Hello,

Our polymer group needs a filament 3D printer for tall test pieces and for trials with our own hot ends. We will build one a year, for our own lab.

It should print 305 x 305 mm and 533 mm high, on the 305 x 305 x 3 mm glass plates we already stock. Prints weigh up to 2 kg. The head should reach 150 mm/s, the nozzle 250 °C and the bed 100 °C. We run 1.75 mm filament, including soft grades, from a spool on the wall to the right.

Our hot ends are swapped between machines. They have two 16 mm collars, the upper 3.7 mm and the lower 3 mm thick, with a neck 12 mm across and 6 mm long between them, M6 nozzles, and 12 V heaters and fans. We also keep adding cameras and sensors, so we want to bolt things almost anywhere without drilling.

The printer stands on an open bench at 18 to 28 °C. It gets 650 x 650 mm, leaving out the mains and computer leads and the filament's way from the wall, and there is a shelf 1.3 m above the bench. Two people must be able to carry it, so 25 kg at most.

It runs overnight on 230 V. Our safety officer accepts mains only inside a bought, earthed unit. If a temperature sensor or a heater's switch fails, the heat has to go off by itself.

Please keep materials and bought parts under 1,000 euros; our own hours don't count.

We have a normal prototype workshop with a lathe, mills, a router, saws, welding and several kinds of 3D printer. Local firms do sheet metal, coating, casting, moulding, springs and circuit boards, and the usual catalogues deliver within days.

Regards,
The polymer processing group

# The design

## What the brief asks of the structure

Three load cases size the machine.

- **A 2 kg print in a front corner of the glass.** This is the worst place for the bed's guides.
- **The head changing direction at 150 mm/s.** I take 3 m/s² and an estimated 1.5 kg for gantry and head, which needs 1.5 × 3 = 4.5 N plus friction.
- **Lifting the bed.** About 4 kg of bed (estimated) and 2 kg of print make 59 N.

With one machine a year, no tooling pays. Shapes come from printing, sawing, laser cutting and small machining jobs.

## Where the motion goes

| Choice | Taken | Alternative | Why it loses |
|---|---|---|---|
| Motion | Head moves in a plane, bed sinks | Bed moves front to back | It sweeps 305 + 305 = 610 of the 650 mm, and shakes a 533 mm tall print |
| Head drive | Two fixed motors, two belts (CoreXY) | One motor rides on the gantry | 0.48 kg more on 1.5 kg |
| Frame | Slotted aluminium rail | Steel tube 20 x 40 x 2 | 7.4 m × 1.76 kg/m = 13 kg against about 6 kg; the total would pass 25 kg |
| Guides | V wheels in the rails' slots | Ground linear guides | Five guides would take a large share of 1,000 euros |
| Feeder | On the head | Fixed, pushing through a long tube | Soft filament buckles and binds in the tube |

The slots also take the cameras and sensors: an M5 drop-in nut goes in anywhere along them, except where wheels roll.

## Belts that keep out of each other's way

The belts run at z 880 and 860, one in each slot level of the top rails, so they never cross. Each turns round one idler on each end of the gantry and two at the rear. The left motor stands 20 mm higher than the right to match.

A 20-tooth pulley moves 40 mm a turn, so 150 mm/s is 225 rpm along an axis and 318 rpm on a diagonal, where one motor does all the moving. At 1.3 A a motor gives 0.20 N m in steady work, and 0.20 / 0.00637 = 31 N. I limit each belt to 26 N, which gives about 50 N along either axis against the 4.5 N needed. Preload is 13 N in each run, so the slack run only reaches zero at 26 N.

The motors hang on bent steel brackets. Printed ones would creep under a warm motor and a constant belt pull. Slots give 4 mm of tensioning.

## Holding a bed from behind

The bed hangs on two arms from a crossbar that rides on the rear uprights. Its middle is 246 mm ahead of the guides. I put the two lead screws beside the arms, 189 mm ahead of the guides.

With the print in a front corner, one arm takes all of it and half of the 1.7 kg of plate, heater, cork and glass. The moment about its screw is 8.3 N × 57 mm + 19.6 N × 210 mm = 4.6 N m. The wheels are 84 mm apart in height, so that side's carriage takes at most 55 N. With the screws at the uprights it would be over twice that.

Each screw lifts 30 N with the print in the middle, and one lifts 37 N with it at the glass's side edge. At 0.5 A a Z motor gives 0.07 N m in steady work. On a 2 mm lead that is 0.07 / 0.000318 = 220 N without friction and about 80 N with it; more current would only press harder on a hand. A thrust bearing on each motor's boss keeps this load off the motor's own bearings.

The screws are Tr8 x 2, so that the bed stays up when the current is off: their slope of 2 / (7 × π) = 0.09 is below brass on steel's friction of about 0.15. An 8 mm lead slopes 0.36; a loaded bed would sink on it, and could catch a hand at the levelling nuts.

The glass is pressed down between four sprung stops, each held against the plate's underside by a levelling screw's upper nut. They grip it by its edges and end 0.5 mm below its top face, where a clip would take 50 x 5 mm of the print area. Their tongues lean in 0.5 mm when free. At 100 °C the plate outgrows the glass by 152.5 mm × 80 K × 0.00002 / K = 0.24 mm a side, which leaves about half of the grip.

## Pushing soft filament and keeping heat down

The feed wheel is 9.3 mm across, so 0.16 N m gives 0.16 / 0.00465 = 34 N. Filament is unsupported for 7 mm below the nip, then enters a funnel. From nip to nozzle tip is 137 mm.

The mount clamps the neck between the brief's two collars with two screws. The PTFE liner stays inside the heat sink, away from the 250 °C end. A thin stainless neck separates the block from the sink.

## Materials follow the heat

| Pieces | Material | Process and what it asks |
|---|---|---|
| Rails | 6063-T6 V-slot, 20 x 40; bed crossbar 20 x 60 | Sawn square; some drilled or tapped M5 |
| Corners, caps, gussets, Y and Z carriages | PLA, the stiffest of the three filaments | Printed; sockets with 45° lead-ins |
| Z motor mounts, nut and levelling brackets, rear head plate | PETG, for warm neighbours | Printed |
| Front head plate, hot-end clamp, air ducts | ABS, next to the hot end | Printed |
| Belt motor brackets | S235, 3 mm | Laser, one bend, powder coat |
| Bed plate, relay plate | 6061-T6 | Laser, then drilled |
| Glass stops | Spring steel, 0.3 mm | Cut and bent by a spring firm |
| Heat sink, heat break, feed wheel | 6061-T6, stainless 303, brass | Turned |
| Heater block | 6061-T6 | Milled, slit to clamp the cartridge |
| Base board | Plywood, 18 mm | Routed |
| Controller | FR4, four layers | Board house |

Each lower corner holds an upright and two rails with 14 screws. The rear caps' idler blocks end 0.8 mm above the uprights, so the side rails seat first.

Motors, wheels, bearings, belts, screws, fans, heaters, relay and supply are bought.

## One mains box, and heat that fails off

An ATX supply has its own inlet, switch, fuse and earthed case, and gives 38 A at the 12 V your heaters use. It is also cheap. The bed takes 250 / 12 = 21 A through a relay, and everything else about 7 A.

The processor must hold the supply on. If a thermistor stops following its heater, it lets go and all 12 V drops, even when a relay has failed closed. The bed heater has a thermal fuse as well.

The head's wires rise in a braid, which an elastic loop from your shelf holds up, and go down the front left upright. The bed's loom hangs behind its crossbar. Signal plugs don't fit power sockets.

## Building and servicing it

1. Join the lower rails and corners, screw them to the board, and stand the uprights in them.
2. Fit the motor rail, front crossbar, electrics and Z motors.
3. Lower the bed frame over the rear uprights; add screws, heated plate and glass.
4. Build head, gantry, side rails and caps on the bench, and lower them on to the uprights.
5. Add belt motors, belts, home switches and looms.

The front crossbar lies below the top, so the head can be reached from the front. The bed is levelled from below with a nut driver. The controller's cover lifts off with every plug in but its own fan's.

## Check against the brief

- **305 x 305 mm:** met. Travel is 312 x 322 mm and covers the glass, and the sprung stops lie below its top face; their hold at 100 °C is to be tested.
- **533 mm high:** met as drawn, 533 mm between stops, with nothing spare for levelling or play. The lower stops can slide 5 mm down and must be set by measuring.
- **2 kg print:** met for lift, at most 37 N a screw against 80 N. Sag of the bed is to be tested, and its hold on greased screws with the current off.
- **150 mm/s:** met for motion. Melting enough plastic at that speed is to be tested.
- **250 °C and 100 °C:** to be tested. The bed's top loses about 0.093 m² × 80 K × 12 W/m²K = 90 W of its 250 W.
- **Soft filament:** to be tested once the guide is changed. The 7 mm gap and the 4 mm deep funnel leave 11 mm between the nip and the bore that holds the filament. Soft TPU of about 30 MPa buckles there at 4π² × 30 × 0.46 / 11² = 4.5 N, an eighth of the feeder's 34 N, so funnel and bore must first reach further up into the nip.
- **Spool on the right wall:** met as laid out, by a 4 mm tube at up to 1,126 mm; its drag is to be tested.
- **18 to 28 °C:** to be tested on the bed frame's PLA gussets, 44 mm behind the 100 °C plate.
- **Your glass, nozzles and 12 V parts:** met; the bed takes 305 x 305 x 3 mm, the block is tapped M6 and the supply gives 12 V.
- **Your hot ends:** missed; only the mount is met. The fan's clip and the air duct suit fins 22 mm across and this length, and the heater and sensor must be drawn out of the block at a swap, as their wires run unbroken to the controller. These leads and the fan's need plugs at the head; which plugs your other machines use, and where they can sit clear of the belts and the hot block, has to be worked out. Hot ends with other fins or lengths need their own printed clip and duct; a longer one also costs print height.
- **Bolting things on:** met with drop-in nuts; the frame's own slot nuts only go in from a rail's end.
- **650 x 650 mm:** met as laid out, about 580 wide with the braid and 572 deep.
- **Shelf at 1.3 m:** met as laid out, braid at about 1,105 mm; its swing is to be tested.
- **25 kg:** estimated at 19 kg, perhaps 21 kg; to be weighed.
- **Mains in one bought unit:** met.
- **Heat off after a fault:** to be tested with each sensor unplugged and each heater's switch bridged.
- **1,000 euros:** not costed; the parts list must be priced before release. Wheels, printed brackets and the ATX supply serve it.

Weak spots, which stay open:

- Both Z motors share one step signal and one home switch, so the bed must be levelled again if one side slips. You have yet to say whether that will do; if not, each side needs its own signal and switch.
- The PETG levelling brackets sit 13.5 mm under the cork of a 100 °C bed and may creep. Unless a hot, loaded trial clears them, they must become aluminium.

The model that follows still has the unbroken leads and the low filament guide, which must change before its release.

design.py (build123d, millimetres) builds the pieces and their assembly, and ends with product, the parts list, where each made piece names the folder of its shop programs. Its other words: bodies: what moves as one, the first standing still; joins: how the copies of a body hold; joints: a tree, each at 0 in the pose drawn; stops: copies that meet at the end of a range; couples: gears, screws, belts and cables; followers: pushed along until they touch; springs: their two ends; cables: drawn only; order: each copy with the way it comes from, and how far; show: about six seconds of the product at work; yearly: how many are made in a year; spec: the ratings, loads, sizes and flows of such a product; drives: what moves each axis; tools: tool points with their payload. Part 1 of 4:

FILE: design.py
"""Redux: a CoreXY filament printer of V-slot rail and printed brackets, 305 x 305 x 533."""
import math
from collections import defaultdict, namedtuple

from build123d import *


O, EX, EY, EZ = Vector(0, 0, 0), Vector(1, 0, 0), Vector(0, 1, 0), Vector(0, 0, 1)
SIDES = (-1, 1)
ADD, CUT = Mode.ADD, Mode.SUBTRACT

# V-slot rail, series 20
CELL, RAIL_CORNER, RAIL_BORE, RAIL_TAP_DEPTH = 20, 1.5, 4.2, 16
SLOT_VEE, SLOT_MOUTH, SLOT_LIP, SLOT_ROOM, SLOT_FLOOR, SLOT_DEPTH = 9.2, 6.2, 1.8, 11, 5.8, 6.1
HALF, WIDE = CELL / 2, 2 * CELL
SLOT_NUT_ENDS, SLOT_NUT_W, SLOT_NUT_T, SLOT_NUT_RIB, SLOT_NUT_BALL = (-4, 7.5), 10, 3.1, (5.8, 1.3), (5.2, 3)  # the ball's place and size

# Printed brackets and their holes
WALL, FIT, LEAD_IN = 5, 0.15, 0.8
SOCKET_PLAY, FORK_PLAY = 0.4, 0.4  # in all: of a rail in a closed socket, and of a stack of bearings in its fork
WASHER_M3, WASHER_M5 = (3.2, 7, 0.5), (5.3, 10, 1)
M2_HOLE, M3_HOLE, M4_HOLE, M5_HOLE, AXLE_HOLE, M3_SINK, M5_SINK = 2.4, 3.4, 4.5, 5.5, 5.2, 6.4, 9.5
M2_TRAP, M3_TRAP, M5_TRAP, M3_NUT, LOCK_NUT_ROOM, INSERT_D, INSERT_L, PILOT_D = 4.1, 5.7, 8.3, 2.4, 4.4, 4, 4, 2.3  # nut traps, inserts and pilot holes

# Base board and frame
BOARD_W, BOARD_D, BOARD_T, BOARD_EDGE = 570, 550, 18, 1
FRAME_X, FRAME_Y, TOP_Z = 262.5, 240, 870  # outer faces of the rails; middle of the top rails
SIDE_X, END_Y = FRAME_X - HALF, FRAME_Y - HALF  # middles of the side rails and of the cross rails
UPRIGHT_X, INNER_SLOT_X = FRAME_X - CELL, FRAME_X - CELL - HALF
LOW_Z, CROSSBAR_Z, MOTOR_RAIL_Y = 65, 760, 77.5
CORNER_WALL, CORNER_H, CORNER_END_H, CORNER_ARM_X, CORNER_ARM_Y, CORNER_TIP, CORNER_SLOPE_RUN = 8, 94, 56, 99, 90, 5, 31
CORNER_FLOOR, CORNER_SCREW, CORNER_PILOT, BOARD_SINK = 7, (8, 30), (3.2, 19), 8.4  # under the upright; a screw comes up through the board
CORNER_ROWS, CORNER_RAIL_SCREWS = (-30, -10, 10, 30), (18, 38)  # from the corner's middle; from the rail's end
UPRIGHT_L = TOP_Z - CELL - BOARD_T - CORNER_FLOOR
CROSS_L, LOW_SIDE_L, TOP_SIDE_L, MOTOR_RAIL_L = 2 * (FRAME_X - WIDE), 2 * (FRAME_Y - CELL), 2 * FRAME_Y, 2 * (FRAME_X - CELL)
CAP_DROP, FRONT_CAP_W, FRONT_CAP_D, REAR_CAP_W, REAR_CAP_D = 80, 16.5, 21, 92, 36
CAP_RAIL_ROWS, CAP_UPRIGHT_ROWS = (-10, -30), (-50, -70)  # down from the top of the frame
REAR_CAP_SIDE, REAR_CAP_BACK, REAR_CAP_UPRIGHT = 26, (53, 78), -60
IDLER_BLOCK_H = WIDE - 0.8  # a rear cap's idler block ends clear of the upright, so that the side rail seats on it first
GUSSET, GUSSET_HOLES = 60, ((10, 10), (30, 10), (50, 10), (10, 50), (10, 30))
ANGLE_SHORT, ANGLE_LONG, ANGLE_SCREW, ANGLE_RIB = 20, 32, 22, 3
STRIP_W, STRIP_T = 18, 4  # a joining strip bridges the slots under the motor rail's bolts
TIE_W, TIE_T, TIE_HEAD = 3.6, 1.2, (6.4, 4.6, 6.2)
BED_LOOM_D, BED_TIE_X, BASE_TIE_X = 11, -68, -20
UPRIGHT_TIES, CAP_TIE_Z, CROSSBAR_TIE_X, BUNDLE_D = (212, 475, 694), 828, -177, 8

GANTRY_Y, HEAD_X, GLASS_Z = -62, 21, 521
Z_TRAVEL, FIRST_LAYER = 533, 0.2

# Mini V wheels on MR105 bearings
WHEEL_D, WHEEL_W, WHEEL_TREAD, WHEEL_RIB_BORE, WHEEL_OFF = 15.3, 8.8, 6, 8.8, 6  # WHEEL_OFF: axle from the rail's face
MR105, WHEEL_SHIM, SPACER_D, SPACER_BORE, SPACER_L, SPACER_EDGE = (5, 10, 4), (5.1, 7.6, 1), 8, 5.2, 7, 0.3
WHEEL_BORE, WHEEL_LEAD_IN = MR105[1] - 0.08, 0.3  # the bearings are pressed in
WHEEL_HALF = MR105[2] + WHEEL_SHIM[2] / 2
PLATE_OFF, LONG_SPACER_L = WHEEL_HALF + SPACER_L, SPACER_L + CELL  # PLATE_OFF: a plate from the wheel's middle
WHEEL_SET = 0.6  # the lower axle of a Y carriage moves this far each way in its slots, to set the preload
CAM_THROW, CAM_FLATS, CAM_L, CAM_BOSS, CAM_HOLE = 0.8, 8, 6, (7.1, 2.5), 7.3  # eccentric spacers set the preload of the head and of the Z carriages
OVER_WIDE, OVER_NARROW = CELL + WHEEL_OFF, HALF + WHEEL_OFF

# NEMA 17 motors
NEMA, NEMA_PITCH, NEMA_PILOT, NEMA_BOSS, NEMA_CHAMFER, NEMA_THREAD, SHAFT_D, SHAFT_L, SHAFT_FLAT, FLAT_L = 42.3, 31, 22, 2, 4.5, 4.5, 5, 24, 2, 15
BELT_MOTOR_L, Z_MOTOR_L, FEED_MOTOR_L, PLUG, PLUG_IN = 60, 48, 40, (14, 9, 5), 3
PLUG_DOWN = {BELT_MOTOR_L: 40, Z_MOTOR_L: 42, FEED_MOTOR_L: 34}  # the socket, from the flange
NEMA_HOLES = [(u * NEMA_PITCH / 2, v * NEMA_PITCH / 2) for u in SIDES for v in SIDES]

# GT2 belts: A on the left motor at the upper slot, B on the right motor at the lower one
BELT_W, BELT_T, PULLEY_TEETH, PULLEY_OD, PULLEY_D, PULLEY_HUB, PULLEY_FACE, PULLEY_FLANGE = 6, 1.4, 20, 12.22, 16, 7, 7, 1
BELT_TOOTH, BELT_L, BELT_WAY = 0.75, 2100, (9, 1)  # the teeth sink into the pulley; the length to buy; the groove in a Y carriage that a belt runs past
BELT_DEGREES = 360 / (2 * PULLEY_TEETH)  # of a motor, for 1 mm of belt
F623, IDLER_FLANGE, IDLER_SHIM, IDLER_GRIP = (3, 10, 4), (11.5, 1), (3.05, 6, 0.5), 16
IDLER_H = 2 * F623[2] + 3 * IDLER_SHIM[2]
IDLER_FORK = IDLER_H + FORK_PLAY
ON_PULLEY, ON_IDLER = (PULLEY_OD + BELT_T) / 2 - BELT_TOOTH, (F623[1] + BELT_T) / 2
BELT_MOTOR_X, BELT_MOTOR_OUT, BELT_OVER_MOTOR = 236.3, 32, 21
OUTER_IDLER_X, INNER_IDLER_X = BELT_MOTOR_X + ON_PULLEY - ON_IDLER, BELT_MOTOR_X - ON_PULLEY - ON_IDLER
BEAM_IDLER_Y, REAR_IDLER_IN = 16, 26
PULLEY_Y, REAR_IDLER_Y = -FRAME_Y - BELT_MOTOR_OUT, FRAME_Y - REAR_IDLER_IN
BRACKET_T, BRACKET_W, BRACKET_NOSE, BRACKET_LEG, BRACKET_SCREW, BRACKET_SLOT, MOTOR_SPACER = 3, 50, 25, 33, 24, 4, (3.2, 6, 5)

# Gantry
CARRIAGE_T, Y_PLATE_W, Y_PLATE_H, Y_WHEEL_PITCH, Y_BOSS_W, Y_BOSS_Z, JACK_NUT_Z = 6, 54, 66, 42, 16, -38, -32
SLEEVE_L, TONGUE_L, TONGUE_SCREW, SLEEVE_SCREW = 24, 36, 28, 13
BEAM_END = SIDE_X - PLATE_OFF - CARRIAGE_T
Y_WHEELS = ((-Y_WHEEL_PITCH / 2, OVER_WIDE), (Y_WHEEL_PITCH / 2, OVER_WIDE), (0, -OVER_WIDE))
STRIKER_L, STRIKER_Z = 17, 18

# Head, from the middle of the beam
HEAD_W, HEAD_LOW, HEAD_SHOULDER, HEAD_TOP, HEAD_LEFT, HEAD_RIGHT, X_WHEEL_PITCH = 86, -35, 33, 64, -28, 40, 70
HEAD_FACE = PLATE_OFF + WALL
X_WHEELS = [(u * X_WHEEL_PITCH / 2, v * OVER_WIDE) for u in SIDES for v in SIDES]
FOLD_X, FOLD_R, CLAMP_X, CLAMP_SIZE, CLAMP_PITCH = 29, 4.5, 35, (12, 21, 4), 13  # belt anchors
BELT_GROOVE, BELT_RIB, BELT_RIBS, BELT_PITCH = BELT_W + 0.4, (0.9, 0.6), 5, 2
BELT_Y = BEAM_IDLER_Y - ON_IDLER
PAD_FACE = HEAD_FACE + 2
NOZZLE_Y, FILAMENT_D, TUBE_D, TUBE_BORE, TUBE_HOLE = -26, 1.75, 4, 2, 4.4
FEED_X, FEED_Z = -5.5, 43
FEED_D, FEED_BAND, FEED_HUB_D, FEED_HUB_L = 9.3, 7, 12, 6
B623 = (3, 10, 4)  # pinch bearing
PIVOT, PINCH = (FEED_X + NEMA_PITCH / 2, FEED_Z - NEMA_PITCH / 2), ((FILAMENT_D + B623[1]) / 2, FEED_Z)
LEVER_W, LEVER_OPEN, LEVER_HEEL, PIVOT_SLEEVE, PIVOT_EDGE, PEG_D, PEG_L = 14.4, 5, (13, 33), (3.2, 5, 15), 0.2, 8, 6
LEVER_SHUT, LEVER_THROAT = -2.5, (PINCH[0] + 8, PINCH[1] + 1)  # without filament the lever rests on a peg, its bearing 1 off the feed wheel
PINCH_NUT_IN, MOUNT_NUT_IN, WASHER_T, FILAMENT_END = 3.2, M3_NUT + 0.6, WASHER_M3[2], 1.35  # depths of two nut traps; the filament's end over the nozzle's tip
LEVER_Y = -HEAD_FACE - WASHER_T - PIVOT_SLEEVE[2] / 2
TENSION_AT, TENSION_SLOPE, LUG_L, LEVER_PAD = (19.5, 60), 28, 6, (13, 18)
LEVER_SPRING, BED_SPRING = (7, 0.9, 14, 18, 7), (6, 1, 17.3, 21.6, 11)  # outside, wire, fitted, free, coils
GUIDE_LOW, GUIDE_HIGH, TUBE_SEAT = 36, 51, 55  # the gap for the feed wheel; the shoulder that the feed tube stands on
GUIDE_BORE, FUNNEL, LINER_MOUTH, LINER_PROUD = 2.5, (5.4, 4), 3.2, 0.2  # the filament's way; the funnel under the nip, across and deep
POST_X, POST_Y, POST_FOOT, POST_TOP, POST_EAR, POST_ARM, POST_TIES, TUBE_TIE_Z, TUBE_X = (-18, -12), -26, 14, 118, 3, 13, (20, 94), 113, -7
POST_WAIST = [(-11, 45), (-7, 52), (-7, 64), (POST_X[1], 90)]  # its right edge, wider at the upper screw
TUBE_PROUD = 0.4  # the feed tube stands out of its groove, so that the tie grips it
TUBE_MOUTH = 3.6  # the groove opens between blunt lips
LOOM_D, LOOM_AT = 14, (-20, -33)

# Hot end: groove mount 16 and 12 x 6, M7 and M6 heat break, M6 nozzle
COLLAR_D, NECK_D, TOP_COLLAR, NECK_L, LOW_COLLAR = 16, 12, 3.7, 6, 3
FIN_D, FIN_T, FIN_PITCH, FINS, SINK_CORE, SINK_L, SINK_THREAD = 22, 1, 2.5, 11, 10, 42.7, 16
BREAK_COLD, BREAK_NECK, BREAK_NECK_D, BREAK_HOT, BREAK_COLLAR, THREAD_RELIEF = 14.7, 2.7, 3, 5, (8.5, 0.6), 2
BLOCK_X, BLOCK_Y, BLOCK_H, BLOCK_CORNER, WRAP_T = (-18.5, 5.5), (-9.5, 6.5), 20, 1, 1
HEATER_X, SENSOR_X, HEATER_D, SENSOR_D, SENSOR_L, BREAK_MOUTH = -13.5, -6.75, 6, 3, 15, 0.4
SLIT_W, JAW_SCREW, JAW_THREAD = 1, (-6.2, 15.5), 13.5  # the block is slit to the cartridge's bore, and a screw at (y, z) draws it shut
NOZZLE_AF, NOZZLE_CONE, NOZZLE_HEX, NOZZLE_THREAD, NOZZLE_TIP, NOZZLE_LAND, ORIFICE = 7, 2, 3, 16, 1, 1, 0.4
SINK_Z = HEAD_LOW + LOW_COLLAR + NECK_L + TOP_COLLAR - SINK_L
NOZZLE_Z = SINK_Z - BREAK_NECK - BREAK_HOT - NOZZLE_THREAD - NOZZLE_HEX - NOZZLE_CONE
BLOCK_Z, LINER_L = SINK_Z - BREAK_NECK - BLOCK_H, SINK_L - BREAK_COLD + LINER_PROUD
MOUNT_W, MOUNT_TOP, MOUNT_GAP, MOUNT_FRONT, MOUNT_SCREWS = 34, -20, 0.6, 10.5, [(-11, -28), (11, -28)]
Fan = namedtuple("Fan", "side depth pitch hole flange bore hub strut")
SINK_FAN, PART_FAN = Fan(30, 10, 24, 3.2, 5, 27.6, 16, 1.8), Fan(40, 20, 32, 3.5, 3.5, 37.4, 22, 2.5)
SHROUD_L, SHROUD_Z, SHROUD_ARM, SHROUD_CATCH = 17, -51, 1.6, 4
SHROUD_KEY, SHROUD_LEDGE = (4, 3), (2, 12)
DUCT_AT, DUCT_TILT, DUCT_FLANGE, DUCT_WALL = (0, 44, -63), 25, 2.4, 1.3
DUCT_ROWS = [(18, 24, -88, -58, 2.6), (-5, 27.5, -91, -69, 3.5), (-25, 28.5, -91, -77, 4.5), (-42, 27.5, -91, -83, 4.5)]  # y, half width, bottom, top, fullness
BAY_X, BAY_BACK, BAY_CORNER, DUCT_TIPS = (-23, 16), 18, 12, -10  # the fork's opening and its solid tips, from the nozzle
DUCT_LIP_Z, DUCT_MOUTH, DUCT_AIM = -88.5, 3.5, 18  # a lip over a gap in the floor turns the air down, under the block and at the nozzle's tip
DUCT_TAB, DUCT_SCREWS = 3, [(-10, -28), (10, -28)]
DUCT = Location(Plane(DUCT_AT, EX, (0, -math.cos(math.radians(DUCT_TILT)), -math.sin(math.radians(DUCT_TILT)))))

# Lever microswitches. They trip 8.8 +/- 0.8 from their holes; the hard stop comes at SWITCH_PRESSED, 0.2 to 1.8 later
SWITCH_L, SWITCH_T, SWITCH_TOP, SWITCH_FOOT, SWITCH_PITCH, SWITCH_PRESSED, SWITCH_HINGE, SWITCH_LIFT = 19.8, 6.4, 7.3, 2.9, 9.5, 7.8, (-8.6, 6.9), 12.5
HOLDER_X, HOLDER_T, HOLDER_SKIN, HOLDER_SCREWS, Z_HOLDER_L, Y_HOLDER_L = (-21, 28.5), 12.6, 3.6, 26, 35, 46
Z_SWITCH_AT, Y_SWITCH_AT, X_SWITCH_Z = 20, 15.5, 23  # from the middle of the rail; each lever lies about 4 or more across its striker
Y_HOLDER_END = -172

# Bed
GLASS, GLASS_T, BED_Y, PLATE_T, MAT_T, CORK_T, BED_NOTCH, LEVEL_OUT, LEVEL_HEAD = 305, 3, -16, 3, 1.5, 5, 15, 145, 6.8
ARM_X, ARM_L, ARM_TOP = 162, 405, GLASS_Z - 26
ARM_EDGE = 0.3  # the arms' front ends lie open to the hand, so their cut edges are broken
BED_RAIL_Z, BED_RAIL_END = ARM_TOP - 3 * HALF, INNER_SLOT_X - PLATE_OFF - CARRIAGE_T
Z_PLATE_W, Z_PLATE_H, Z_WHEEL_PITCH, Z_SOCKET_L, Z_SOCKET_SCREW, Z_WINDOW = 46, 100, 84, 25, 17, (28, 70)
Z_WHEELS = [(u * OVER_NARROW, v * Z_WHEEL_PITCH / 2) for u in SIDES for v in SIDES]
LEVEL_SHELF, LEVEL_LEG, LEVEL_RIB = (16, 44, 12), (6, 20), 2.5  # the shelf: out from the arm, along it, and its corners
LEVEL_SCREW_Y, NUT_BRACKET_W, NUT_BRACKET_SCREW, NUT_BOSS_D, NUT_BOSS_H = 12, 70, 28, 24, 17
LEAD_X, LEAD_Y, LEAD_D, LEAD_L, LEAD = 191, 41, 8, 670, 2
NUT_FLANGE, NUT_BARREL, NUT_CIRCLE = (22, 3.5), (10.2, 15), 16  # Tr8 flange nut
Z_MOTOR_Z, Z_MOUNT_W, Z_MOUNT_EAR = 97, 52, 32
COUPLING_D, COUPLING_L, COUPLING_STEP, COUPLING_SCREWS, COUPLING_EDGE = 19, 25, 12, (5.5, 19), 0.5
THRUST, THRUST_WASHER = (5, 12, 4), 1.1  # F5-12M on the motor's boss carries the bed
COUPLING_UP = NEMA_BOSS + THRUST[2] + SPACER_L
STOP_BLOCK = 20
STOP_TONGUE, STOP_KNEE = (9, 0.3, 1.5), (4.1, 4.5)  # of a glass stop: width, sheet, and how far its foot passes the plate's edge; the part that grips, from the plate's underside

X_REACH = BEAM_END - TONGUE_L - HEAD_W / 2
X_RANGE = [-X_REACH - HEAD_X, X_REACH - HEAD_X]
Y_RANGE = [Y_HOLDER_END + Y_PLATE_W / 2 - GANTRY_Y, FRAME_Y - REAR_CAP_D - Y_PLATE_W / 2 - GANTRY_Y]
Z_UP = TOP_Z + NOZZLE_Z - FIRST_LAYER - GLASS_Z  # the hard stop keeps the glass off the nozzle; the first layers lie in the home switch's overtravel
Z_RANGE = [Z_UP - Z_TRAVEL, Z_UP]
X_SWITCH_X = X_REACH - BEAM_END + STRIKER_L + SWITCH_PRESSED

# Electrics
SUPPLY, SUPPLY_AT, DC_OUT = (140, 86, 150), (33, 143), (-15, 130)  # ATX case, on its side
SUPPLY_HOLES, UNC_6 = [(27, 6), (-37, 6), (37, 120), (-37, 144)], (3.5, 0.794)  # ATX pattern round the inlet, 6-32; the cleat takes three
SUPPLY_SCREWS = SUPPLY_HOLES[:3]
INLET, INLET_AT, MAINS_PLUG_L = (16, 16, 23), (-8, 131), 34
CLEAT_W, CLEAT_H, CLEAT_L, CLEAT_RIB, CLEAT_VENT, CLEAT_SCREWS = 92, 105, 50, 4, 60, [(13, -15), (13, 15)]
RELAY, RELAY_Y, RELAY_PITCH, RELAY_PLATE, RELAY_SCREWS = (45, 60, 23), -17, 47.6, (45, 116, 5), 102  # under the hood
HOOD_W, HOOD_H, HOOD_T, HOOD_SPAN = 50, 29, 2, 86
LCD_AT, LCD_BOARD, LCD_BEZEL, LCD_HOLES = (-195, 113), (80, 36, 1.6), (71.3, 24.3, 7.6), (75, 31)  # under its plate
LCD_PLATE, LCD_WINDOW, LCD_PLATE_SCREWS, LCD_POST, LCD_SINK = (90, 72), (64.5, 16), 70, (6.2, 8), (4.4, 1)
LED_STRIP = (300, 8, 2)
PCB, PCB_AT, PCB_HOLES, PCB_UP = (150, 100, 1.6), (-135, -75), (140, 90), 9
TRAY, TRAY_CORNER, TRAY_FLOOR, TRAY_RIM, TRAY_SCREWS = (PCB[0] + 8, PCB[1] + 8), 5, 3, 14, [(-50, 0), (50, 0)]
SOCKETS = {"relay": (-59, 44), "Z switch": (-48, 44), "Z left": (-34, 44), "Z right": (-12, 44), "bed sensor": (4, 44), "display": (19, 44), "fan": (31, 44), "bed": (44.5, 39.5),
           "Y switch": (-59, -44), "LED": (-48, -44), "head": (-24, -41), "A": (3, -44), "B": (25, -44), "USB": (-65, -18), "ATX": (58.3, -12), "EPS": (58.3, 29)}
XH_PITCH, PH_PITCH = 2.5, 2  # JST XH sockets for motors and 12 V, JST PH for switches, thermistor and display
MICRO_FIT_PITCH, HEAD_ROW = 3, 7  # the head's Micro-Fit socket: pins 1 to 7 in its rear row, 8 to 14 in the front one
HEAD_PINS = {"heater": (8, 1), "part fan": (9, 2), "sink fan": (10, 11), "X switch": (3, 12), "thermistor": (13, 14), "feeder": (4, 5, 6, 7)}  # plus or signal first
EDGE_PLUGS = {"USB": -EX, "bed": EY, "ATX": EX, "EPS": EX}  # the way that each lying socket faces; the others stand
PLUG_PEGS, PEG_OUT, BED_FUSE_AT = {"ATX": 46.2, "EPS": 12.6}, 10.05, (42.5, 24)  # Mini-Fit Jr sockets, 24 and 8 ways: their two pegs, apart and ahead of the pins
NOTCH_W, WIDE_NOTCHES = 8, {"B": 10, "head": 22, "USB": 20, "bed": 18, "ATX": 54, "EPS": 21}
PLUG_NOTCH_TOP, LEAD_NOTCH_TOP, LEAD_HEIGHT = 26, 36, 32  # over the base board
COVER_TOP, COVER_T, COVER_LAP, COVER_PLAY, COVER_TUBE, COVER_GRILLE = 55, 2, 3, 0.3, 7, (2.4, 4)  # the grille's slots, wide and apart
COVER_HOLE = 3.6  # ISO 273 coarse for M3: the cover's screws stand far apart in two prints
COVER_FAN, COVER_FAN_AT = Fan(60, 15, 50, 4.3, 7.5, 57, 29, 2.4), (-6, 0)  # over the drivers
WOOD_PILOT, WOOD_PILOT_DEPTH = 2.5, 14
WOOD_SCREWS = [(PCB_AT[0] + x, PCB_AT[1] + y) for x, y in TRAY_SCREWS] + [(SUPPLY_AT[0] + SUPPLY[0] / 2 + x, SUPPLY_AT[1] + y) for x, y in CLEAT_SCREWS]
BOARD_SCREWS = [(sx * (FRAME_X - CORNER_SCREW[0]), sy * (FRAME_Y - CORNER_SCREW[1])) for sx in SIDES for sy in SIDES]


# ---------------------------------------------------------------- features, used inside BuildPart

def facing(at, way=EZ, along=None):
    """The place whose z points along way, and whose x along along."""
    return Location(Plane(origin=at, x_dir=along, z_dir=way))


def span(size, middle=0):
    return middle - size / 2, middle + size / 2


def grid(u, v):
    return [(a * u / 2, b * v / 2) for a in SIDES for b in SIDES]


def block(x, y, z, mode=ADD):
    """A box between two values of each of x, y and z."""
    with Locations((sum(x) / 2, sum(y) / 2, sum(z) / 2)):
        Box(*(abs(b - a) for a, b in (x, y, z)), mode=mode)


def across(axis, at):
    """The sketch plane square to an axis: (y, z) for X, (x, z) for Y, (x, y) for Z."""
    return {"X": Plane.YZ.offset(at), "Y": Plane.XZ.offset(-at), "Z": Plane.XY.offset(at)}[axis]


def prism(axis, ends, corners, radius=0, mode=ADD):
    """A polygon, its corners rounded, extruded along an axis between two values."""
    with BuildSketch(across(axis, min(ends))) as outline:
        Polygon(*corners, align=None)
        if radius:
            fillet(outline.vertices(), radius)
    extrude(outline.sketch, abs(ends[1] - ends[0]), dir={"X": EX, "Y": EY, "Z": EZ}[axis], mode=mode)


def rectangle(u, v):
    return [(u[0], v[0]), (u[1], v[0]), (u[1], v[1]), (u[0], v[1])]


def bosses(points, way, d, length, mode=ADD):
    with Locations(*[facing(p, way) for p in points]):
        Cylinder(d / 2, length, align=(Align.CENTER, Align.CENTER, Align.MIN), mode=mode)


def holes(points, way, d, depth):
    bosses(points, way, d, depth, CUT)


def cam_side(axle, set_side):
    """The way from an axle to the middle of its eccentrics, along the rail and into the plate; None unless it lies on set_side of the plate's middle."""
    axle = Vector(axle)
    if axle.dot(set_side) > 0:
        return EX * math.copysign(1, -axle.X) if set_side.Z else EZ * math.copysign(1, -axle.Z)


def axle_holes(points, way, depth, set_side):
    """Holes for wheel axles; those on set_side of the plate's middle take the boss of an eccentric."""
    holes([p for p in points if not cam_side(p, set_side)], way, AXLE_HOLE, depth)
    holes([Vector(p) + cam_side(p, set_side) * CAM_THROW for p in points if cam_side(p, set_side)], way, CAM_HOLE, depth)


def hexagons(points, way, flats, length, along=None, mode=CUT):
    """Hexagon pockets or heads, with a corner toward along."""
    with BuildSketch(*[Plane(origin=p, x_dir=along, z_dir=way) for p in points]) as outline:
        RegularPolygon(flats / 2, 6, major_radius=False)
    extrude(outline.sketch, length, dir=way, mode=mode)


def lead_in(mouth, way, size, along=EX):
    """A 45 degree chamfer on a bore (size: its diameter) or pocket (its sides) that runs along way."""
    with BuildSketch(Plane(origin=mouth, x_dir=along, z_dir=way)) as opening:
        if isinstance(size, tuple):
            Rectangle(size[0] + 2 * LEAD_IN, size[1] + 2 * LEAD_IN)
        else:
            Circle(size / 2 + LEAD_IN)
    extrude(opening.sketch, LEAD_IN, dir=way, taper=45, mode=CUT)


def turned(profile, mode=ADD):
    """A profile of (radius, z) revolved about z."""
    with BuildSketch(Plane.XZ) as section:
        Polygon(*profile, align=None)
    revolve(section.sketch, Axis.Z, mode=mode)


def mirrored(piece):
    with BuildPart() as other_hand:
        mirror(piece, Plane.YZ)
    return other_hand.part


def sleeve(bore, outside, length, edge=0.0):
    with BuildPart() as ring:
        bosses([O], EZ, outside, length)
        if edge:
            chamfer(ring.edges().filter_by(GeomType.CIRCLE), edge)
        holes([O], EZ, bore, length)
    return ring.part


# ---------------------------------------------------------------- rails

def rail_section(cells):
    shoulder = SLOT_DEPTH - (SLOT_ROOM - SLOT_FLOOR) / 2
    flank = [(SLOT_VEE / 2, 0), (SLOT_MOUTH / 2, (SLOT_MOUTH - SLOT_VEE) / 2), (SLOT_MOUTH / 2, -SLOT_LIP), (SLOT_ROOM / 2, -SLOT_LIP), (SLOT_ROOM / 2, -shoulder), (SLOT_FLOOR / 2, -SLOT_DEPTH)]
    neck = HALF - SLOT_ROOM / 2 - SLOT_LIP
    room = [(neck, HALF - SLOT_LIP), (neck, SLOT_DEPTH + SLOT_FLOOR / 2 - neck), (SLOT_DEPTH, SLOT_FLOOR / 2)]
    room += [(u, -v) for u, v in room[::-1]]
    mouths = [Location(((k - (cells - 1) / 2) * CELL, s * HALF), 90 - 90 * s) for k in range(cells) for s in SIDES]
    mouths += [Location((s * cells * HALF, 0), -90 * s) for s in SIDES]
    with BuildSketch() as section:
        RectangleRounded(cells * CELL, CELL, RAIL_CORNER)
        with Locations(*mouths):
            Polygon(*flank, *[(-u, v) for u, v in flank[::-1]], align=None, mode=CUT)
        with GridLocations(CELL, 0, cells, 1):
            Circle(RAIL_BORE / 2, mode=CUT)
        with GridLocations(CELL, 0, cells - 1, 1):
            Polygon(*room, *[(-u, v) for u, v in room[::-1]], align=None, mode=CUT)
    return section.sketch


def rail_taps(length):
    """Mouth and direction of the M5 threads in both ends of a rail."""
    return [(Vector(u * HALF, 0, s * length / 2), EZ * -s) for u in SIDES for s in SIDES]


def rail(length, cells=2, tapped=False):
    with BuildPart() as bar:
        extrude(rail_section(cells), length / 2, both=True)
        for mouth, way in rail_taps(length) if tapped else []:
            holes([mouth], way, 5, RAIL_TAP_DEPTH)
    return bar.part


def make_upright():
    return rail(UPRIGHT_L)


def make_cross_rail():
    return rail(CROSS_L)


def motor_rail_bolts():
    """Where the two bolts of the motor rail go into a lower side rail."""
    return [Vector(u * HALF, -HALF, MOTOR_RAIL_Y) for u in SIDES]


def make_lower_side_rail():
    with BuildPart() as bar:
        add(rail(LOW_SIDE_L))
        holes(motor_rail_bolts(), EY, AXLE_HOLE, CELL)
    return bar.part


def make_top_side_rail():
    return rail(TOP_SIDE_L, tapped=True)


def make_motor_rail():
    return rail(MOTOR_RAIL_L, tapped=True)


def make_beam():
    return rail(2 * BEAM_END)


def make_bed_arm():
    return rail(ARM_L)


def make_bed_crossbar():
    return rail(2 * BED_RAIL_END, cells=3)


# ---------------------------------------------------------------- frame

def make_base_board():
    with BuildPart() as board:
        prism("Z", (0, BOARD_T), rectangle(span(BOARD_W), span(BOARD_D)), 3)
        chamfer(board.edges().group_by(Axis.Z)[-1], BOARD_EDGE)
        holes([(x, y, BOARD_T) for x, y in WOOD_SCREWS], -EZ, WOOD_PILOT, WOOD_PILOT_DEPTH)
        with Locations(*[facing((x, y, 0), -EZ) for x, y in BOARD_SCREWS]):
            CounterSinkHole(M4_HOLE / 2, BOARD_SINK / 2, BOARD_T, 90)
    return board.part


def corner_holes():
    """Holes of a corner's two outer faces, as (along the face, height): on the upright, then on the rail."""
    return ([(u, z) for u in (HALF, CELL + HALF) for z in CORNER_ROWS], [(WIDE + u, s * HALF) for u in CORNER_RAIL_SCREWS for s in SIDES],
            [(HALF, z) for z in CORNER_ROWS], [(CELL + u + HALF, s * HALF) for u in CORNER_RAIL_SCREWS for s in SIDES])


def make_lower_corner():
    """Origin on the upright's outer edge, level with the middle of the lower rails; x and y point into the frame."""
    out, top, end = -CORNER_WALL, CORNER_H / 2, CORNER_END_H / 2
    front_upright, front_rail, side_upright, side_rail = corner_holes()
    tips = (CORNER_ARM_X, out + CORNER_TIP), (out + CORNER_TIP, CORNER_ARM_Y)
    diagonal = (Vector(tips[1]) - Vector(tips[0])).normalized()
    with BuildPart() as corner:
        prism("Z", span(CORNER_H), [(out, out), (CORNER_ARM_X, out), *tips, (out, CORNER_ARM_Y)], 1.5)
        with BuildSketch(Plane(tips[0], diagonal.cross(EZ), -diagonal)):  # top and bottom slope toward the long face
            for s in SIDES:
                Polygon((-CORNER_SLOPE_RUN, s * top), (0, s * end), (0, s * top), align=None)
        extrude(amount=2 * CORNER_ARM_X, both=True, mode=CUT)
        snug, tall = CELL + 2 * FIT, span(WIDE + 2 * FIT)
        block((0, WIDE + 2 * FIT), (0, snug), (CORNER_FLOOR - top, top), CUT)
        lead_in((CELL + FIT, HALF + FIT, top), -EZ, (WIDE + 2 * FIT, snug))
        block((WIDE, CORNER_ARM_X), (0, snug), tall, CUT)
        block((0, snug), (CELL, CORNER_ARM_Y), tall, CUT)
        for mouths, way in (([(u, out, z) for u, z in front_upright + front_rail], EY), ([(out, u, z) for u, z in side_upright + side_rail], EX)):
            holes(mouths, way, M5_HOLE, CORNER_WALL)
            holes(mouths, way, M5_SINK, CORNER_WALL - WALL)
        holes([(*CORNER_SCREW, -top)], EZ, *CORNER_PILOT)
    return corner.part


def make_lower_corner_mirrored():
    return mirrored(make_lower_corner())


def front_cap(end_rows):
    """Origin at the frame's top corner; x and y point into the frame. The front plate covers the rail's end down to the motor bracket."""
    with BuildPart() as cap:
        prism("Z", (-CAP_DROP, WALL), rectangle((-WALL, FRONT_CAP_W), (-WALL, FRONT_CAP_D)), 1)
        block((0, FRONT_CAP_W), (0, FRONT_CAP_D), (-CAP_DROP, 0), CUT)
        block((0, FRONT_CAP_W), (-WALL, 0), (-CAP_DROP, end_rows[-1] - HALF + 1), CUT)
        lead_in((CELL, CELL, -CAP_DROP), EZ, (WIDE, WIDE))  # finds the upright
        holes([(0, HALF, z) for z in CAP_RAIL_ROWS + CAP_UPRIGHT_ROWS], -EX, M5_HOLE, WALL)
        holes([(HALF, 0, z) for z in end_rows], -EY, M5_HOLE, WALL)
        holes([(HALF, HALF, 0)], EZ, M5_HOLE, WALL)
    return cap.part


def make_front_cap_left():
    return front_cap(CAP_RAIL_ROWS[:1])


def make_front_cap_right():
    return mirrored(front_cap(CAP_RAIL_ROWS))


def make_rear_cap_right():
    """Origin as for the front caps. The block over the upright's inner half carries both rear idlers."""
    idler = Vector(FRAME_X - OUTER_IDLER_X, REAR_IDLER_IN, WALL)
    inner, outer = WIDE - 2 * FIT, CELL + 2 * FIT
    with BuildPart() as cap:
        prism("X", (-WALL, 0), [(-WALL, WALL), (REAR_CAP_D, WALL), (REAR_CAP_D, -WIDE), (CELL, -CAP_DROP), (-WALL, -CAP_DROP)])
        prism("Y", (-WALL, 0), [(0, WALL), (REAR_CAP_W, WALL), (REAR_CAP_W, -WIDE), (WIDE + WALL, -CAP_DROP), (0, -CAP_DROP)])
        prism("Z", (0, WALL), [(0, 0), (REAR_CAP_W, 0), (REAR_CAP_W, CELL), (WIDE, REAR_CAP_D - 2), (0, REAR_CAP_D - 2)])
        block((outer, inner), (0, REAR_IDLER_IN + 7), (-IDLER_BLOCK_H, 0))
        for z in CAP_RAIL_ROWS:
            block((outer, inner), (REAR_IDLER_IN - 9, REAR_CAP_D), span(IDLER_FORK, z), CUT)
            lead_in(((outer + inner) / 2, REAR_IDLER_IN + 7, z), -EY, (inner - outer, IDLER_FORK))
        lead_in((WIDE, CELL, -CAP_DROP), EZ, (2 * WIDE, WIDE))  # finds the upright
        holes([idler], -EZ, M3_HOLE, WIDE + WALL)
        holes([idler], -EZ, M3_SINK, 2)
        holes([(0, REAR_CAP_SIDE, z) for z in CAP_RAIL_ROWS] + [(0, HALF, z) for z in CAP_UPRIGHT_ROWS], -EX, M5_HOLE, WALL)
        holes([(HALF, REAR_CAP_SIDE, 0)] + [(x, HALF, 0) for x in REAR_CAP_BACK], EZ, M5_HOLE, WALL)
        holes([(HALF, 0, z) for z in CAP_RAIL_ROWS] + [(x, 0, z) for x, z in zip(REAR_CAP_BACK, CAP_RAIL_ROWS[::-1])]
              + [(x, 0, REAR_CAP_UPRIGHT) for x in (HALF, CELL + HALF)], -EY, M5_HOLE, WALL)
    return cap.part


def make_rear_cap_left():
    return mirrored(make_rear_cap_right())


def make_gusset():
    with BuildPart() as gusset:
        prism("Z", (0, WALL), [(0, 0), (GUSSET, 0), (GUSSET, CELL), (CELL, GUSSET), (0, GUSSET)], 1)
        holes([(x, y, 0) for x, y in GUSSET_HOLES], EZ, M5_HOLE, WALL)
    return gusset.part


def make_angle_bracket():
    """Origin in the inner corner between two rails; the short leg runs along y, the long one along x."""
    with BuildPart() as angle:
        prism("Z", span(CELL), [(0, 0), (ANGLE_LONG, 0), (ANGLE_LONG, WALL), (WALL, ANGLE_SHORT), (0, ANGLE_SHORT)])
        block((WALL, ANGLE_LONG), (WALL, ANGLE_SHORT), span(CELL - 2 * ANGLE_RIB), CUT)
        holes([(0, HALF, 0)], EX, M5_HOLE, WALL)
        holes([(ANGLE_SCREW, 0, 0)], EY, M5_HOLE, WALL)
    return angle.part


def bracket_shelf_slots():
    with BuildSketch() as slots:
        SlotCenterToCenter(BRACKET_SLOT, NEMA_PILOT + 1, rotation=90)
        with Locations(*NEMA_HOLES):
            SlotCenterToCenter(BRACKET_SLOT, M3_HOLE, rotation=90)
    return slots.sketch


def bracket_leg_holes(v):
    """One bracket suits the slots of either upright."""
    with BuildSketch() as row:
        with Locations((0, v)):
            SlotCenterToCenter(2 * (BELT_MOTOR_X - INNER_SLOT_X), M5_HOLE)
        with Locations(*[(s * (SIDE_X - BELT_MOTOR_X), v) for s in SIDES]):
            Circle(M5_HOLE / 2)
    return row.sketch


def make_motor_bracket():
    """Origin under the shelf on the motor's axis. The motor slides in the slots to tension its belt."""
    t, back = BRACKET_T, BELT_MOTOR_OUT
    with BuildPart() as bracket:
        with BuildSketch(Plane.YZ) as section:
            Polygon((-BRACKET_NOSE, 0), (back - t, 0), (back - t, -BRACKET_LEG), (back, -BRACKET_LEG), (back, t), (-BRACKET_NOSE, t), align=None)
            fillet(section.vertices().sort_by_distance((back - t, 0))[0], t)
            fillet(section.vertices().sort_by_distance((back, t))[0], 2 * t)
        extrude(amount=BRACKET_W / 2, both=True)
        extrude(bracket_shelf_slots(), t, mode=CUT)
        extrude(across("Y", back) * bracket_leg_holes(-BRACKET_SCREW), t, mode=CUT)
    return bracket.part


def switch_holder(length, switch_at):
    """The carriage stops on the edge y = 0; the switch lies in a pocket toward the rail, which is at z = 0."""
    screws = [(s * HALF, HOLDER_SCREWS, HOLDER_T) for s in SIDES]
    with BuildPart() as holder:
        prism("Z", (0, HOLDER_T), rectangle(HOLDER_X, (0, length)), 1.5)
        block((switch_at - SWITCH_L / 2 - 0.6, HOLDER_X[1]), (0, 20), (0, HOLDER_T - HOLDER_SKIN), CUT)
        block(HOLDER_X, (14, 19), (0, 7), CUT)  # way for the wires
        holes(screws, -EZ, M5_HOLE, HOLDER_T)
        holes(screws, -EZ, M5_SINK, HOLDER_T - WALL)
        holes([(switch_at + s * SWITCH_PITCH / 2, SWITCH_PRESSED, HOLDER_T) for s in SIDES], -EZ, M2_HOLE, HOLDER_SKIN)
    return holder.part


def make_z_switch_holder():
    return switch_holder(Z_HOLDER_L, Z_SWITCH_AT)


def make_y_switch_holder():
    return switch_holder(Y_HOLDER_L, Y_SWITCH_AT)


def make_z_stop():
    with BuildPart() as stop:
        prism("Z", (0, WALL), rectangle(span(STOP_BLOCK), span(STOP_BLOCK)), 2)
        holes([O], EZ, M5_HOLE, WALL)
    return stop.part


# ---------------------------------------------------------------- wheels

def make_v_wheel():
    side, tread = WHEEL_W / 2, WHEEL_TREAD / 2
    half = [(WHEEL_RIB_BORE / 2, WHEEL_SHIM[2] / 2), (WHEEL_BORE / 2, WHEEL_SHIM[2] / 2), (WHEEL_BORE / 2, side - WHEEL_LEAD_IN), (WHEEL_BORE / 2 + WHEEL_LEAD_IN, side), (WHEEL_D / 2 - side + tread, side), (WHEEL_D / 2, tread)]
    with BuildPart() as wheel:
        turned(half + [(r, -z) for r, z in half[::-1]])
    return wheel.part


def make_wheel_spacer():
    return sleeve(SPACER_BORE, SPACER_D, SPACER_L, SPACER_EDGE)


def make_long_spacer():
    return sleeve(SPACER_BORE, SPACER_D, LONG_SPACER_L, SPACER_EDGE)


def make_middle_spacer():
    return sleeve(SPACER_BORE, SPACER_D, LONG_SPACER_L - SPACER_L, SPACER_EDGE)


def make_eccentric():
    """Origin on the axle, at the shoulder. A spanner turns it in the plate, and at this throw the wheel can't turn it back."""
    with BuildPart() as cam:
        hexagons([EX * CAM_THROW], EZ, CAM_FLATS, CAM_L, EX, ADD)
        bosses([EX * CAM_THROW], -EZ, *CAM_BOSS)
        holes([EZ * CAM_L], -EZ, WHEEL_SHIM[0], CAM_L + CAM_BOSS[1])
    return cam.part


# ---------------------------------------------------------------- gantry

def y_plate():
    """The plate of a Y carriage, from x = 0 outward. An M3 screw in a trapped nut pushes the lower axle up its slot."""
    w, h, boss, middle = Y_PLATE_W / 2, Y_PLATE_H / 2, Y_BOSS_W / 2, CARRIAGE_T / 2
    with BuildPart() as plate:
        prism("X", (0, CARRIAGE_T), [(-w, h), (w, h), (w, -h + 2), (boss + 3, -h), (boss, Y_BOSS_Z), (-boss, Y_BOSS_Z), (-boss - 3, -h), (-w, -h + 2)], 3)
        holes([(0, y, z) for y, z in Y_WHEELS[:2]], EX, AXLE_HOLE, CARRIAGE_T)
        with BuildSketch(Plane.YZ), Locations(Y_WHEELS[2]):
            SlotCenterToCenter(2 * WHEEL_SET, AXLE_HOLE, rotation=90)
        extrude(amount=CARRIAGE_T, mode=CUT)
        block((0, CARRIAGE_T), span(M3_TRAP), (JACK_NUT_Z - M3_NUT, JACK_NUT_Z + 0.2), CUT)
        holes([(middle, 0, Y_BOSS_Z)], EZ, M3_HOLE - 0.2, -OVER_WIDE - Y_BOSS_Z)
    return plate.part


def make_y_outer_plate():
    with BuildPart() as plate:
        add(y_plate())
        prism("X", (CARRIAGE_T - 2, CARRIAGE_T), rectangle(span(26), (-15, 20)), 5, CUT)
        prism("X", (0, CARRIAGE_T), rectangle(span(12), (-6, 9)), 2, CUT)
    return plate.part


def carriage_idlers(level):
    """Front and rear idler of a Y carriage whose own motor's belt lies at level, and the side that each bolt comes from."""
    return [(Vector(INNER_IDLER_X - BEAM_END, -BEAM_IDLER_Y, level), math.copysign(1, level)), (Vector(OUTER_IDLER_X - BEAM_END, BEAM_IDLER_Y, -level), -1)]


def y_carriage(level, striker):
    """Origin at the middle of the beam's end, x outward."""
    y, z = HALF + WALL, CELL + WALL
    (front, front_side), (rear, rear_side) = carriage_idlers(level)
    fork, groove_floor = (HALF - 1.5, rear.Y + 6.5), CARRIAGE_T - BELT_WAY[1]
    with BuildPart() as carriage:
        add(y_plate())
        block((-SLEEVE_L, 0), (-y, y), (-z, z))
        for s in SIDES:
            block((-TONGUE_L, 0), (-y, y), (s * CELL, s * z))  # the head stops on these tongues
            prism("Y", (s * y, s * (y - 3)), [(0, z), (0, Y_PLATE_H / 2), (-SLEEVE_L, z)])
        block((-SLEEVE_L, 0), (-y - 9, -y), (front.Z + front_side * IDLER_GRIP / 2, front.Z - front_side * (IDLER_GRIP / 2 + LOCK_NUT_ROOM)))
        block((-SLEEVE_L, 3 - SLEEVE_L), (-y - 9, -y), (front.Z, -front_side * z))
        block((-6, 0), (y, y + 9.5), span(IDLER_GRIP, rear.Z))
        if striker:
            block((-STRIKER_L, 0), (y, Y_PLATE_W / 2), span(4, STRIKER_Z))  # works the X switch
        block((-TONGUE_L, 0), span(CELL + SOCKET_PLAY), span(WIDE + SOCKET_PLAY), CUT)
        lead_in((-TONGUE_L, 0, 0), EX, (2 * WIDE, WIDE + SOCKET_PLAY), EY)
        block((-17, 0), span(M5_TRAP), (-z, -HALF), CUT)  # holds the lower axle's nut by two flats
        block((-SLEEVE_L, 0), (-y - 9, -HALF), span(IDLER_FORK, front.Z), CUT)
        lead_in((-SLEEVE_L / 2 - LEAD_IN, -y - 9, front.Z), EY, (SLEEVE_L, IDLER_FORK))
        for s in SIDES:
            block((groove_floor, CARRIAGE_T), span(Y_PLATE_W), span(BELT_WAY[0], s * HALF), CUT)  # the belts run past here
        if level < rear.Z:
            block((rear.X, CARRIAGE_T), span(M3_SINK, rear.Y), span(BELT_WAY[0], level), CUT)  # the way for the rear bolt's head opens into the groove
        block((-SLEEVE_L, CARRIAGE_T), fork, span(IDLER_FORK, rear.Z), CUT)
        lead_in((CARRIAGE_T, sum(fork) / 2, rear.Z), -EX, (fork[1] - fork[0], IDLER_FORK), EY)
        for at, side in ((front, front_side), (rear, rear_side)):
            holes([at + EZ * side * IDLER_GRIP / 2], EZ * -side, M3_HOLE, IDLER_GRIP)
            holes([at + EZ * side * IDLER_GRIP / 2], EZ * side, M3_SINK, 2 * z)
        block(span(M3_TRAP, front.X), (-y - 9, front.Y + 3.5), (front.Z - front_side * IDLER_GRIP / 2, front.Z - front_side * (IDLER_GRIP / 2 + LOCK_NUT_ROOM)), CUT)
        block((rear.X - 3.5, CARRIAGE_T), span(M3_TRAP, rear.Y), (rear.Z + IDLER_GRIP / 2, rear.Z + IDLER_GRIP / 2 + LOCK_NUT_ROOM), CUT)
        for s in SIDES:
            holes([(-TONGUE_SCREW, 0, s * z)], EZ * -s, M5_HOLE, WALL)
            holes([(-SLEEVE_SCREW, s * y, s * level)], EY * -s, M5_HOLE, WALL)
    return carriage.part


def make_y_carriage_right():
    return y_carriage(-HALF, False)


def make_y_carriage_left():
    return mirrored(y_carriage(HALF, True))


# ---------------------------------------------------------------- head

def belt_groove(place):
    """A groove as deep as the belt is thick, from the face z = 0 of place up, with ribs that mesh with its teeth."""
    with Locations(place):
        Box(CLAMP_SIZE[0], BELT_GROOVE, BELT_T, align=(Align.CENTER, Align.CENTER, Align.MIN), mode=CUT)
    with Locations(place * Pos(0, 0, BELT_T)), GridLocations(BELT_PITCH, 0, BELT_RIBS, 1):
        Box(BELT_RIB[0], BELT_GROOVE, BELT_RIB[1], align=(Align.CENTER, Align.CENTER, Align.MAX))


def clamp_seat(face):
    """y of the pads that the belt clamps lie on."""
    return face * (PAD_FACE + BELT_T * (face > 0))


def belt_anchors(face):
    """Pads, windows and insert holes of the front (face -1) or rear (+1) plate. Each belt folds back through its window under a clamp.

    At the front its teeth face the clamp's groove. At the rear they face the plate, so the pad has the groove and the clamp is turned over.
    """
    for side in SIDES:
        level = side * face * HALF
        block((side * FOLD_X, side * (CLAMP_X + CLAMP_SIZE[0] / 2)), (face * HEAD_FACE, clamp_seat(face)), span(CLAMP_SIZE[1], level))
        if face > 0:
            belt_groove(facing((side * CLAMP_X, clamp_seat(face), level), -EY, EX))
        block((side * (FOLD_X - 8), side * FOLD_X), (face * PLATE_OFF, face * HEAD_FACE), span(BELT_W + 2, level), CUT)
        bosses([(side * FOLD_X, face * (PLATE_OFF + PAD_FACE) / 2, level - BELT_W / 2 - 1)], EZ, PAD_FACE - PLATE_OFF - 0.2, BELT_W + 2)
        holes([(side * CLAMP_X, face * PLATE_OFF, level + s * CLAMP_PITCH / 2) for s in SIDES], EY * face, INSERT_D, abs(clamp_seat(face)) - PLATE_OFF)

def groove_seat():
    """The seat for the heat sink's groove mount, its two screw holes, and the way for the shroud's key."""
    foot = Vector(0, NOZZLE_Y, HEAD_LOW)
    holes([foot], EZ, NECK_D, LOW_COLLAR + NECK_L)
    holes([foot], EZ, COLLAR_D + 2 * FIT, LOW_COLLAR + 0.1)
    holes([foot + EZ * (LOW_COLLAR + NECK_L - 0.1)], EZ, COLLAR_D + 2 * FIT, TOP_COLLAR + 0.4)
    holes([(x, -PLATE_OFF, z) for x, z in MOUNT_SCREWS], -EY, M3_HOLE, MOUNT_FRONT - NOZZLE_Y)
    block((FIN_D / 2 - 0.5, MOUNT_W / 2), span(SHROUD_KEY[0] + 0.5, NOZZLE_Y), (HEAD_LOW, HEAD_LOW + SHROUD_KEY[1] - 0.5), CUT)


def tension(along, aside=0.0):
    """(x, z) of a point along and beside the feeder's tension screw."""
    c, s = math.cos(math.radians(TENSION_SLOPE)), math.sin(math.radians(TENSION_SLOPE))
    return TENSION_AT[0] + along * c + aside * s, TENSION_AT[1] - along * s + aside * c


def on_tension(along):
    x, z = tension(along)
    return Vector(x, LEVER_Y, z)


TENSION_WAY = on_tension(1) - on_tension(0)
LEVER_TOE, LEVER_CHIN = tension(LEVER_PAD[1], -9), tension(LEVER_PAD[0], -5.5)


def lever_peg(start, end, share, turn):
    """Where the peg stands that an edge of the lever meets, a share along it, when the lever has turned so far."""
    start, end, pivot = (Vector(x, -HEAD_FACE, z) for x, z in (start, end, PIVOT))
    touching = start + (end - start) * share + EY.cross((end - start).normalized()) * math.copysign(PEG_D / 2, turn)
    return pivot + (touching - pivot).rotate(Axis.Y, turn)


def make_head_front_plate():
    """Origin on the beam's axis, as for all of the head's plates."""
    w, front = HEAD_W / 2, -HEAD_FACE
    with BuildPart() as plate:
        prism("Y", (front, -PLATE_OFF), [(-w, HEAD_LOW), (w, HEAD_LOW), (w, HEAD_SHOULDER), (HEAD_RIGHT, HEAD_SHOULDER + 8), (HEAD_RIGHT, HEAD_TOP),
                                         (HEAD_LEFT, HEAD_TOP), (HEAD_LEFT, HEAD_SHOULDER + 3), (-w, HEAD_SHOULDER)], 4)
        belt_anchors(-1)
        axle_holes([(x, front, z) for x, z in X_WHEELS], EY, WALL, -EZ)
        holes([(FEED_X, front, FEED_Z)], EY, NEMA_PILOT + 0.3, WALL)
        lead_in((FEED_X, -PLATE_OFF, FEED_Z), -EY, NEMA_PILOT + 0.3)
        holes([(FEED_X + x, front, FEED_Z + z) for x, z in NEMA_HOLES], EY, M3_HOLE, WALL)
        block(span(MOUNT_W), (NOZZLE_Y + MOUNT_GAP / 2, front), (HEAD_LOW, MOUNT_TOP))
        prism("Y", (NOZZLE_Y - 4, front), [(-4, MOUNT_TOP + 0.4), (4, MOUNT_TOP + 0.4), (4, GUIDE_LOW), (-4, GUIDE_LOW)])  # guides the filament
        block(span(8), (NOZZLE_Y + MOUNT_GAP / 2, front), (MOUNT_TOP, MOUNT_TOP + 1))
        block((-4, 4.5), (NOZZLE_Y - 4.5, front), (GUIDE_HIGH, HEAD_TOP))  # takes the feed tube
        groove_seat()
        holes([(0, NOZZLE_Y, HEAD_LOW)], EZ, GUIDE_BORE, HEAD_TOP - HEAD_LOW)
        with Locations(facing((0, NOZZLE_Y, GUIDE_LOW), -EZ)):
            Cone(FUNNEL[0] / 2, GUIDE_BORE / 2, FUNNEL[1], align=(Align.CENTER, Align.CENTER, Align.MIN), mode=CUT)
        holes([(0, NOZZLE_Y, TUBE_SEAT)], EZ, TUBE_HOLE, HEAD_TOP - TUBE_SEAT)
        lead_in((0, NOZZLE_Y, HEAD_TOP), -EZ, TUBE_HOLE)
        prism("Z", (TUBE_SEAT, HEAD_TOP), [(-1.9, NOZZLE_Y - 1), (-0.6, NOZZLE_Y - 2.5), (0.6, NOZZLE_Y - 2.5), (1.9, NOZZLE_Y - 1)], mode=CUT)  # its roof, as printed
        hexagons([(x, -PLATE_OFF, z) for x, z in MOUNT_SCREWS], -EY, M3_TRAP, MOUNT_NUT_IN, EX)
        prism("Y", (LEVER_Y - 5, front), [tension(0, -4.3), tension(LUG_L, -4.3), tension(LUG_L, 4.3), tension(0, 4.3)])
        holes([on_tension(0)], TENSION_WAY, M3_HOLE, LUG_L)
        bosses([lever_peg(LEVER_HEEL, LEVER_TOE, 0.7, LEVER_OPEN), lever_peg(LEVER_THROAT, LEVER_CHIN, 0.4, LEVER_SHUT)], -EY, PEG_D, PEG_L)
    return plate.part


def make_head_rear_plate():
    w, notch = HEAD_W / 2, span(NEMA + 1, FEED_X)
    with BuildPart() as plate:
        prism("Y", (PLATE_OFF, HEAD_FACE), rectangle((-w, w), (HEAD_LOW, HEAD_SHOULDER)), 4)
        block(notch, (PLATE_OFF, HEAD_FACE), (FEED_Z - NEMA / 2 - 0.5, HEAD_SHOULDER), CUT)  # the feeder motor passes here
        belt_anchors(1)
        axle_holes([(x, PLATE_OFF, z) for x, z in X_WHEELS], EY, WALL, -EZ)
        holes([(x, PLATE_OFF, z) for x, z in DUCT_SCREWS], EY, INSERT_D, WALL)
    return plate.part


def make_belt_clamp():
    length, width, thick = CLAMP_SIZE
    with BuildPart() as clamp:
        prism("Z", (0, thick), rectangle(span(length), span(width)), 2)
        belt_groove(Pos())
        holes([(0, s * CLAMP_PITCH / 2, 0) for s in SIDES], EZ, M3_HOLE, thick)
    return clamp.part


def make_hot_end_clamp():
    with BuildPart() as clamp:
        prism("Y", (NOZZLE_Y - MOUNT_FRONT, NOZZLE_Y - MOUNT_GAP / 2), rectangle(span(MOUNT_W), (HEAD_LOW, MOUNT_TOP)), 1.5)
        groove_seat()
        holes([(0, NOZZLE_Y, HEAD_LOW)], EZ, LINER_MOUTH, MOUNT_TOP - HEAD_LOW)
    return clamp.part


def make_feeder_lever():
    back, front = LEVER_Y + LEVER_W / 2, LEVER_Y - LEVER_W / 2
    pivot, pinch = Vector(PIVOT[0], front, PIVOT[1]), Vector(PINCH[0], front, PINCH[1])
    cheek, shim, room = B623[2] / 2 + IDLER_SHIM[2] + FORK_PLAY / 2, IDLER_SHIM[1] / 2 + 0.2, B623[1] / 2 + 0.8
    with BuildPart() as fork:  # the cheeks fall away outside the shims, which leads the bearing in
        half = [(0, cheek), (shim, cheek), (shim + 1, cheek + 0.5), (room, cheek + 0.5)]
        turned(half + [(r, -z) for r, z in half[::-1]])
    with BuildPart() as lever:
        prism("Y", (front, back), [(PIVOT[0] - 4.5, PIVOT[1]), (PIVOT[0] + 3, PIVOT[1]), LEVER_HEEL, LEVER_TOE, tension(LEVER_PAD[1], 5), tension(LEVER_PAD[0], 5),
                                   LEVER_CHIN, LEVER_THROAT, (PINCH[0], PINCH[1] + 3.8), (PINCH[0] - 1, GUIDE_LOW + 2), (PIVOT[0] - 4.5, GUIDE_LOW)], 1)
        bosses([pivot], EY, 10, LEVER_W)
        bosses([pinch], EY, 8.4, LEVER_W)
        holes([pivot], EY, PIVOT_SLEEVE[1] + 0.35, LEVER_W)
        add(facing((PINCH[0], NOZZLE_Y, PINCH[1]), EY) * fork.part, mode=CUT)
        holes([pinch], EY, M3_HOLE - 0.2, LEVER_W)
        hexagons([(PINCH[0], back, PINCH[1])], -EY, M3_TRAP, PINCH_NUT_IN, EX)
        with BuildSketch(Plane(on_tension(LEVER_PAD[0]), EY, TENSION_WAY)):
            SlotCenterToCenter(1.8, M3_HOLE + 0.2, rotation=90)
        extrude(amount=LEVER_PAD[1] - LEVER_PAD[0], mode=CUT)
    return lever.part


def make_pivot_sleeve():
    return sleeve(*PIVOT_SLEEVE, PIVOT_EDGE)


def feed_wheel_profile():
    length = FEED_BAND + FEED_HUB_L
    return [(FEED_HUB_D / 2 - 0.3, 0), (FEED_HUB_D / 2, 0.3), (FEED_HUB_D / 2, FEED_HUB_L - 0.3), (FEED_HUB_D / 2 - 0.3, FEED_HUB_L), (FEED_D / 2, FEED_HUB_L), (FEED_D / 2, length - 0.3), (FEED_D / 2 - 0.3, length)]


def make_feed_wheel():
    """The knurled band bites the filament; the set screw bears on the shaft's flat."""
    with BuildPart() as wheel:
        turned([(SHAFT_D / 2, 0), *feed_wheel_profile(), (SHAFT_D / 2, FEED_BAND + FEED_HUB_L)])
        holes([(0, 0, FEED_HUB_L / 2)], EY, 3, FEED_HUB_D)
    return wheel.part
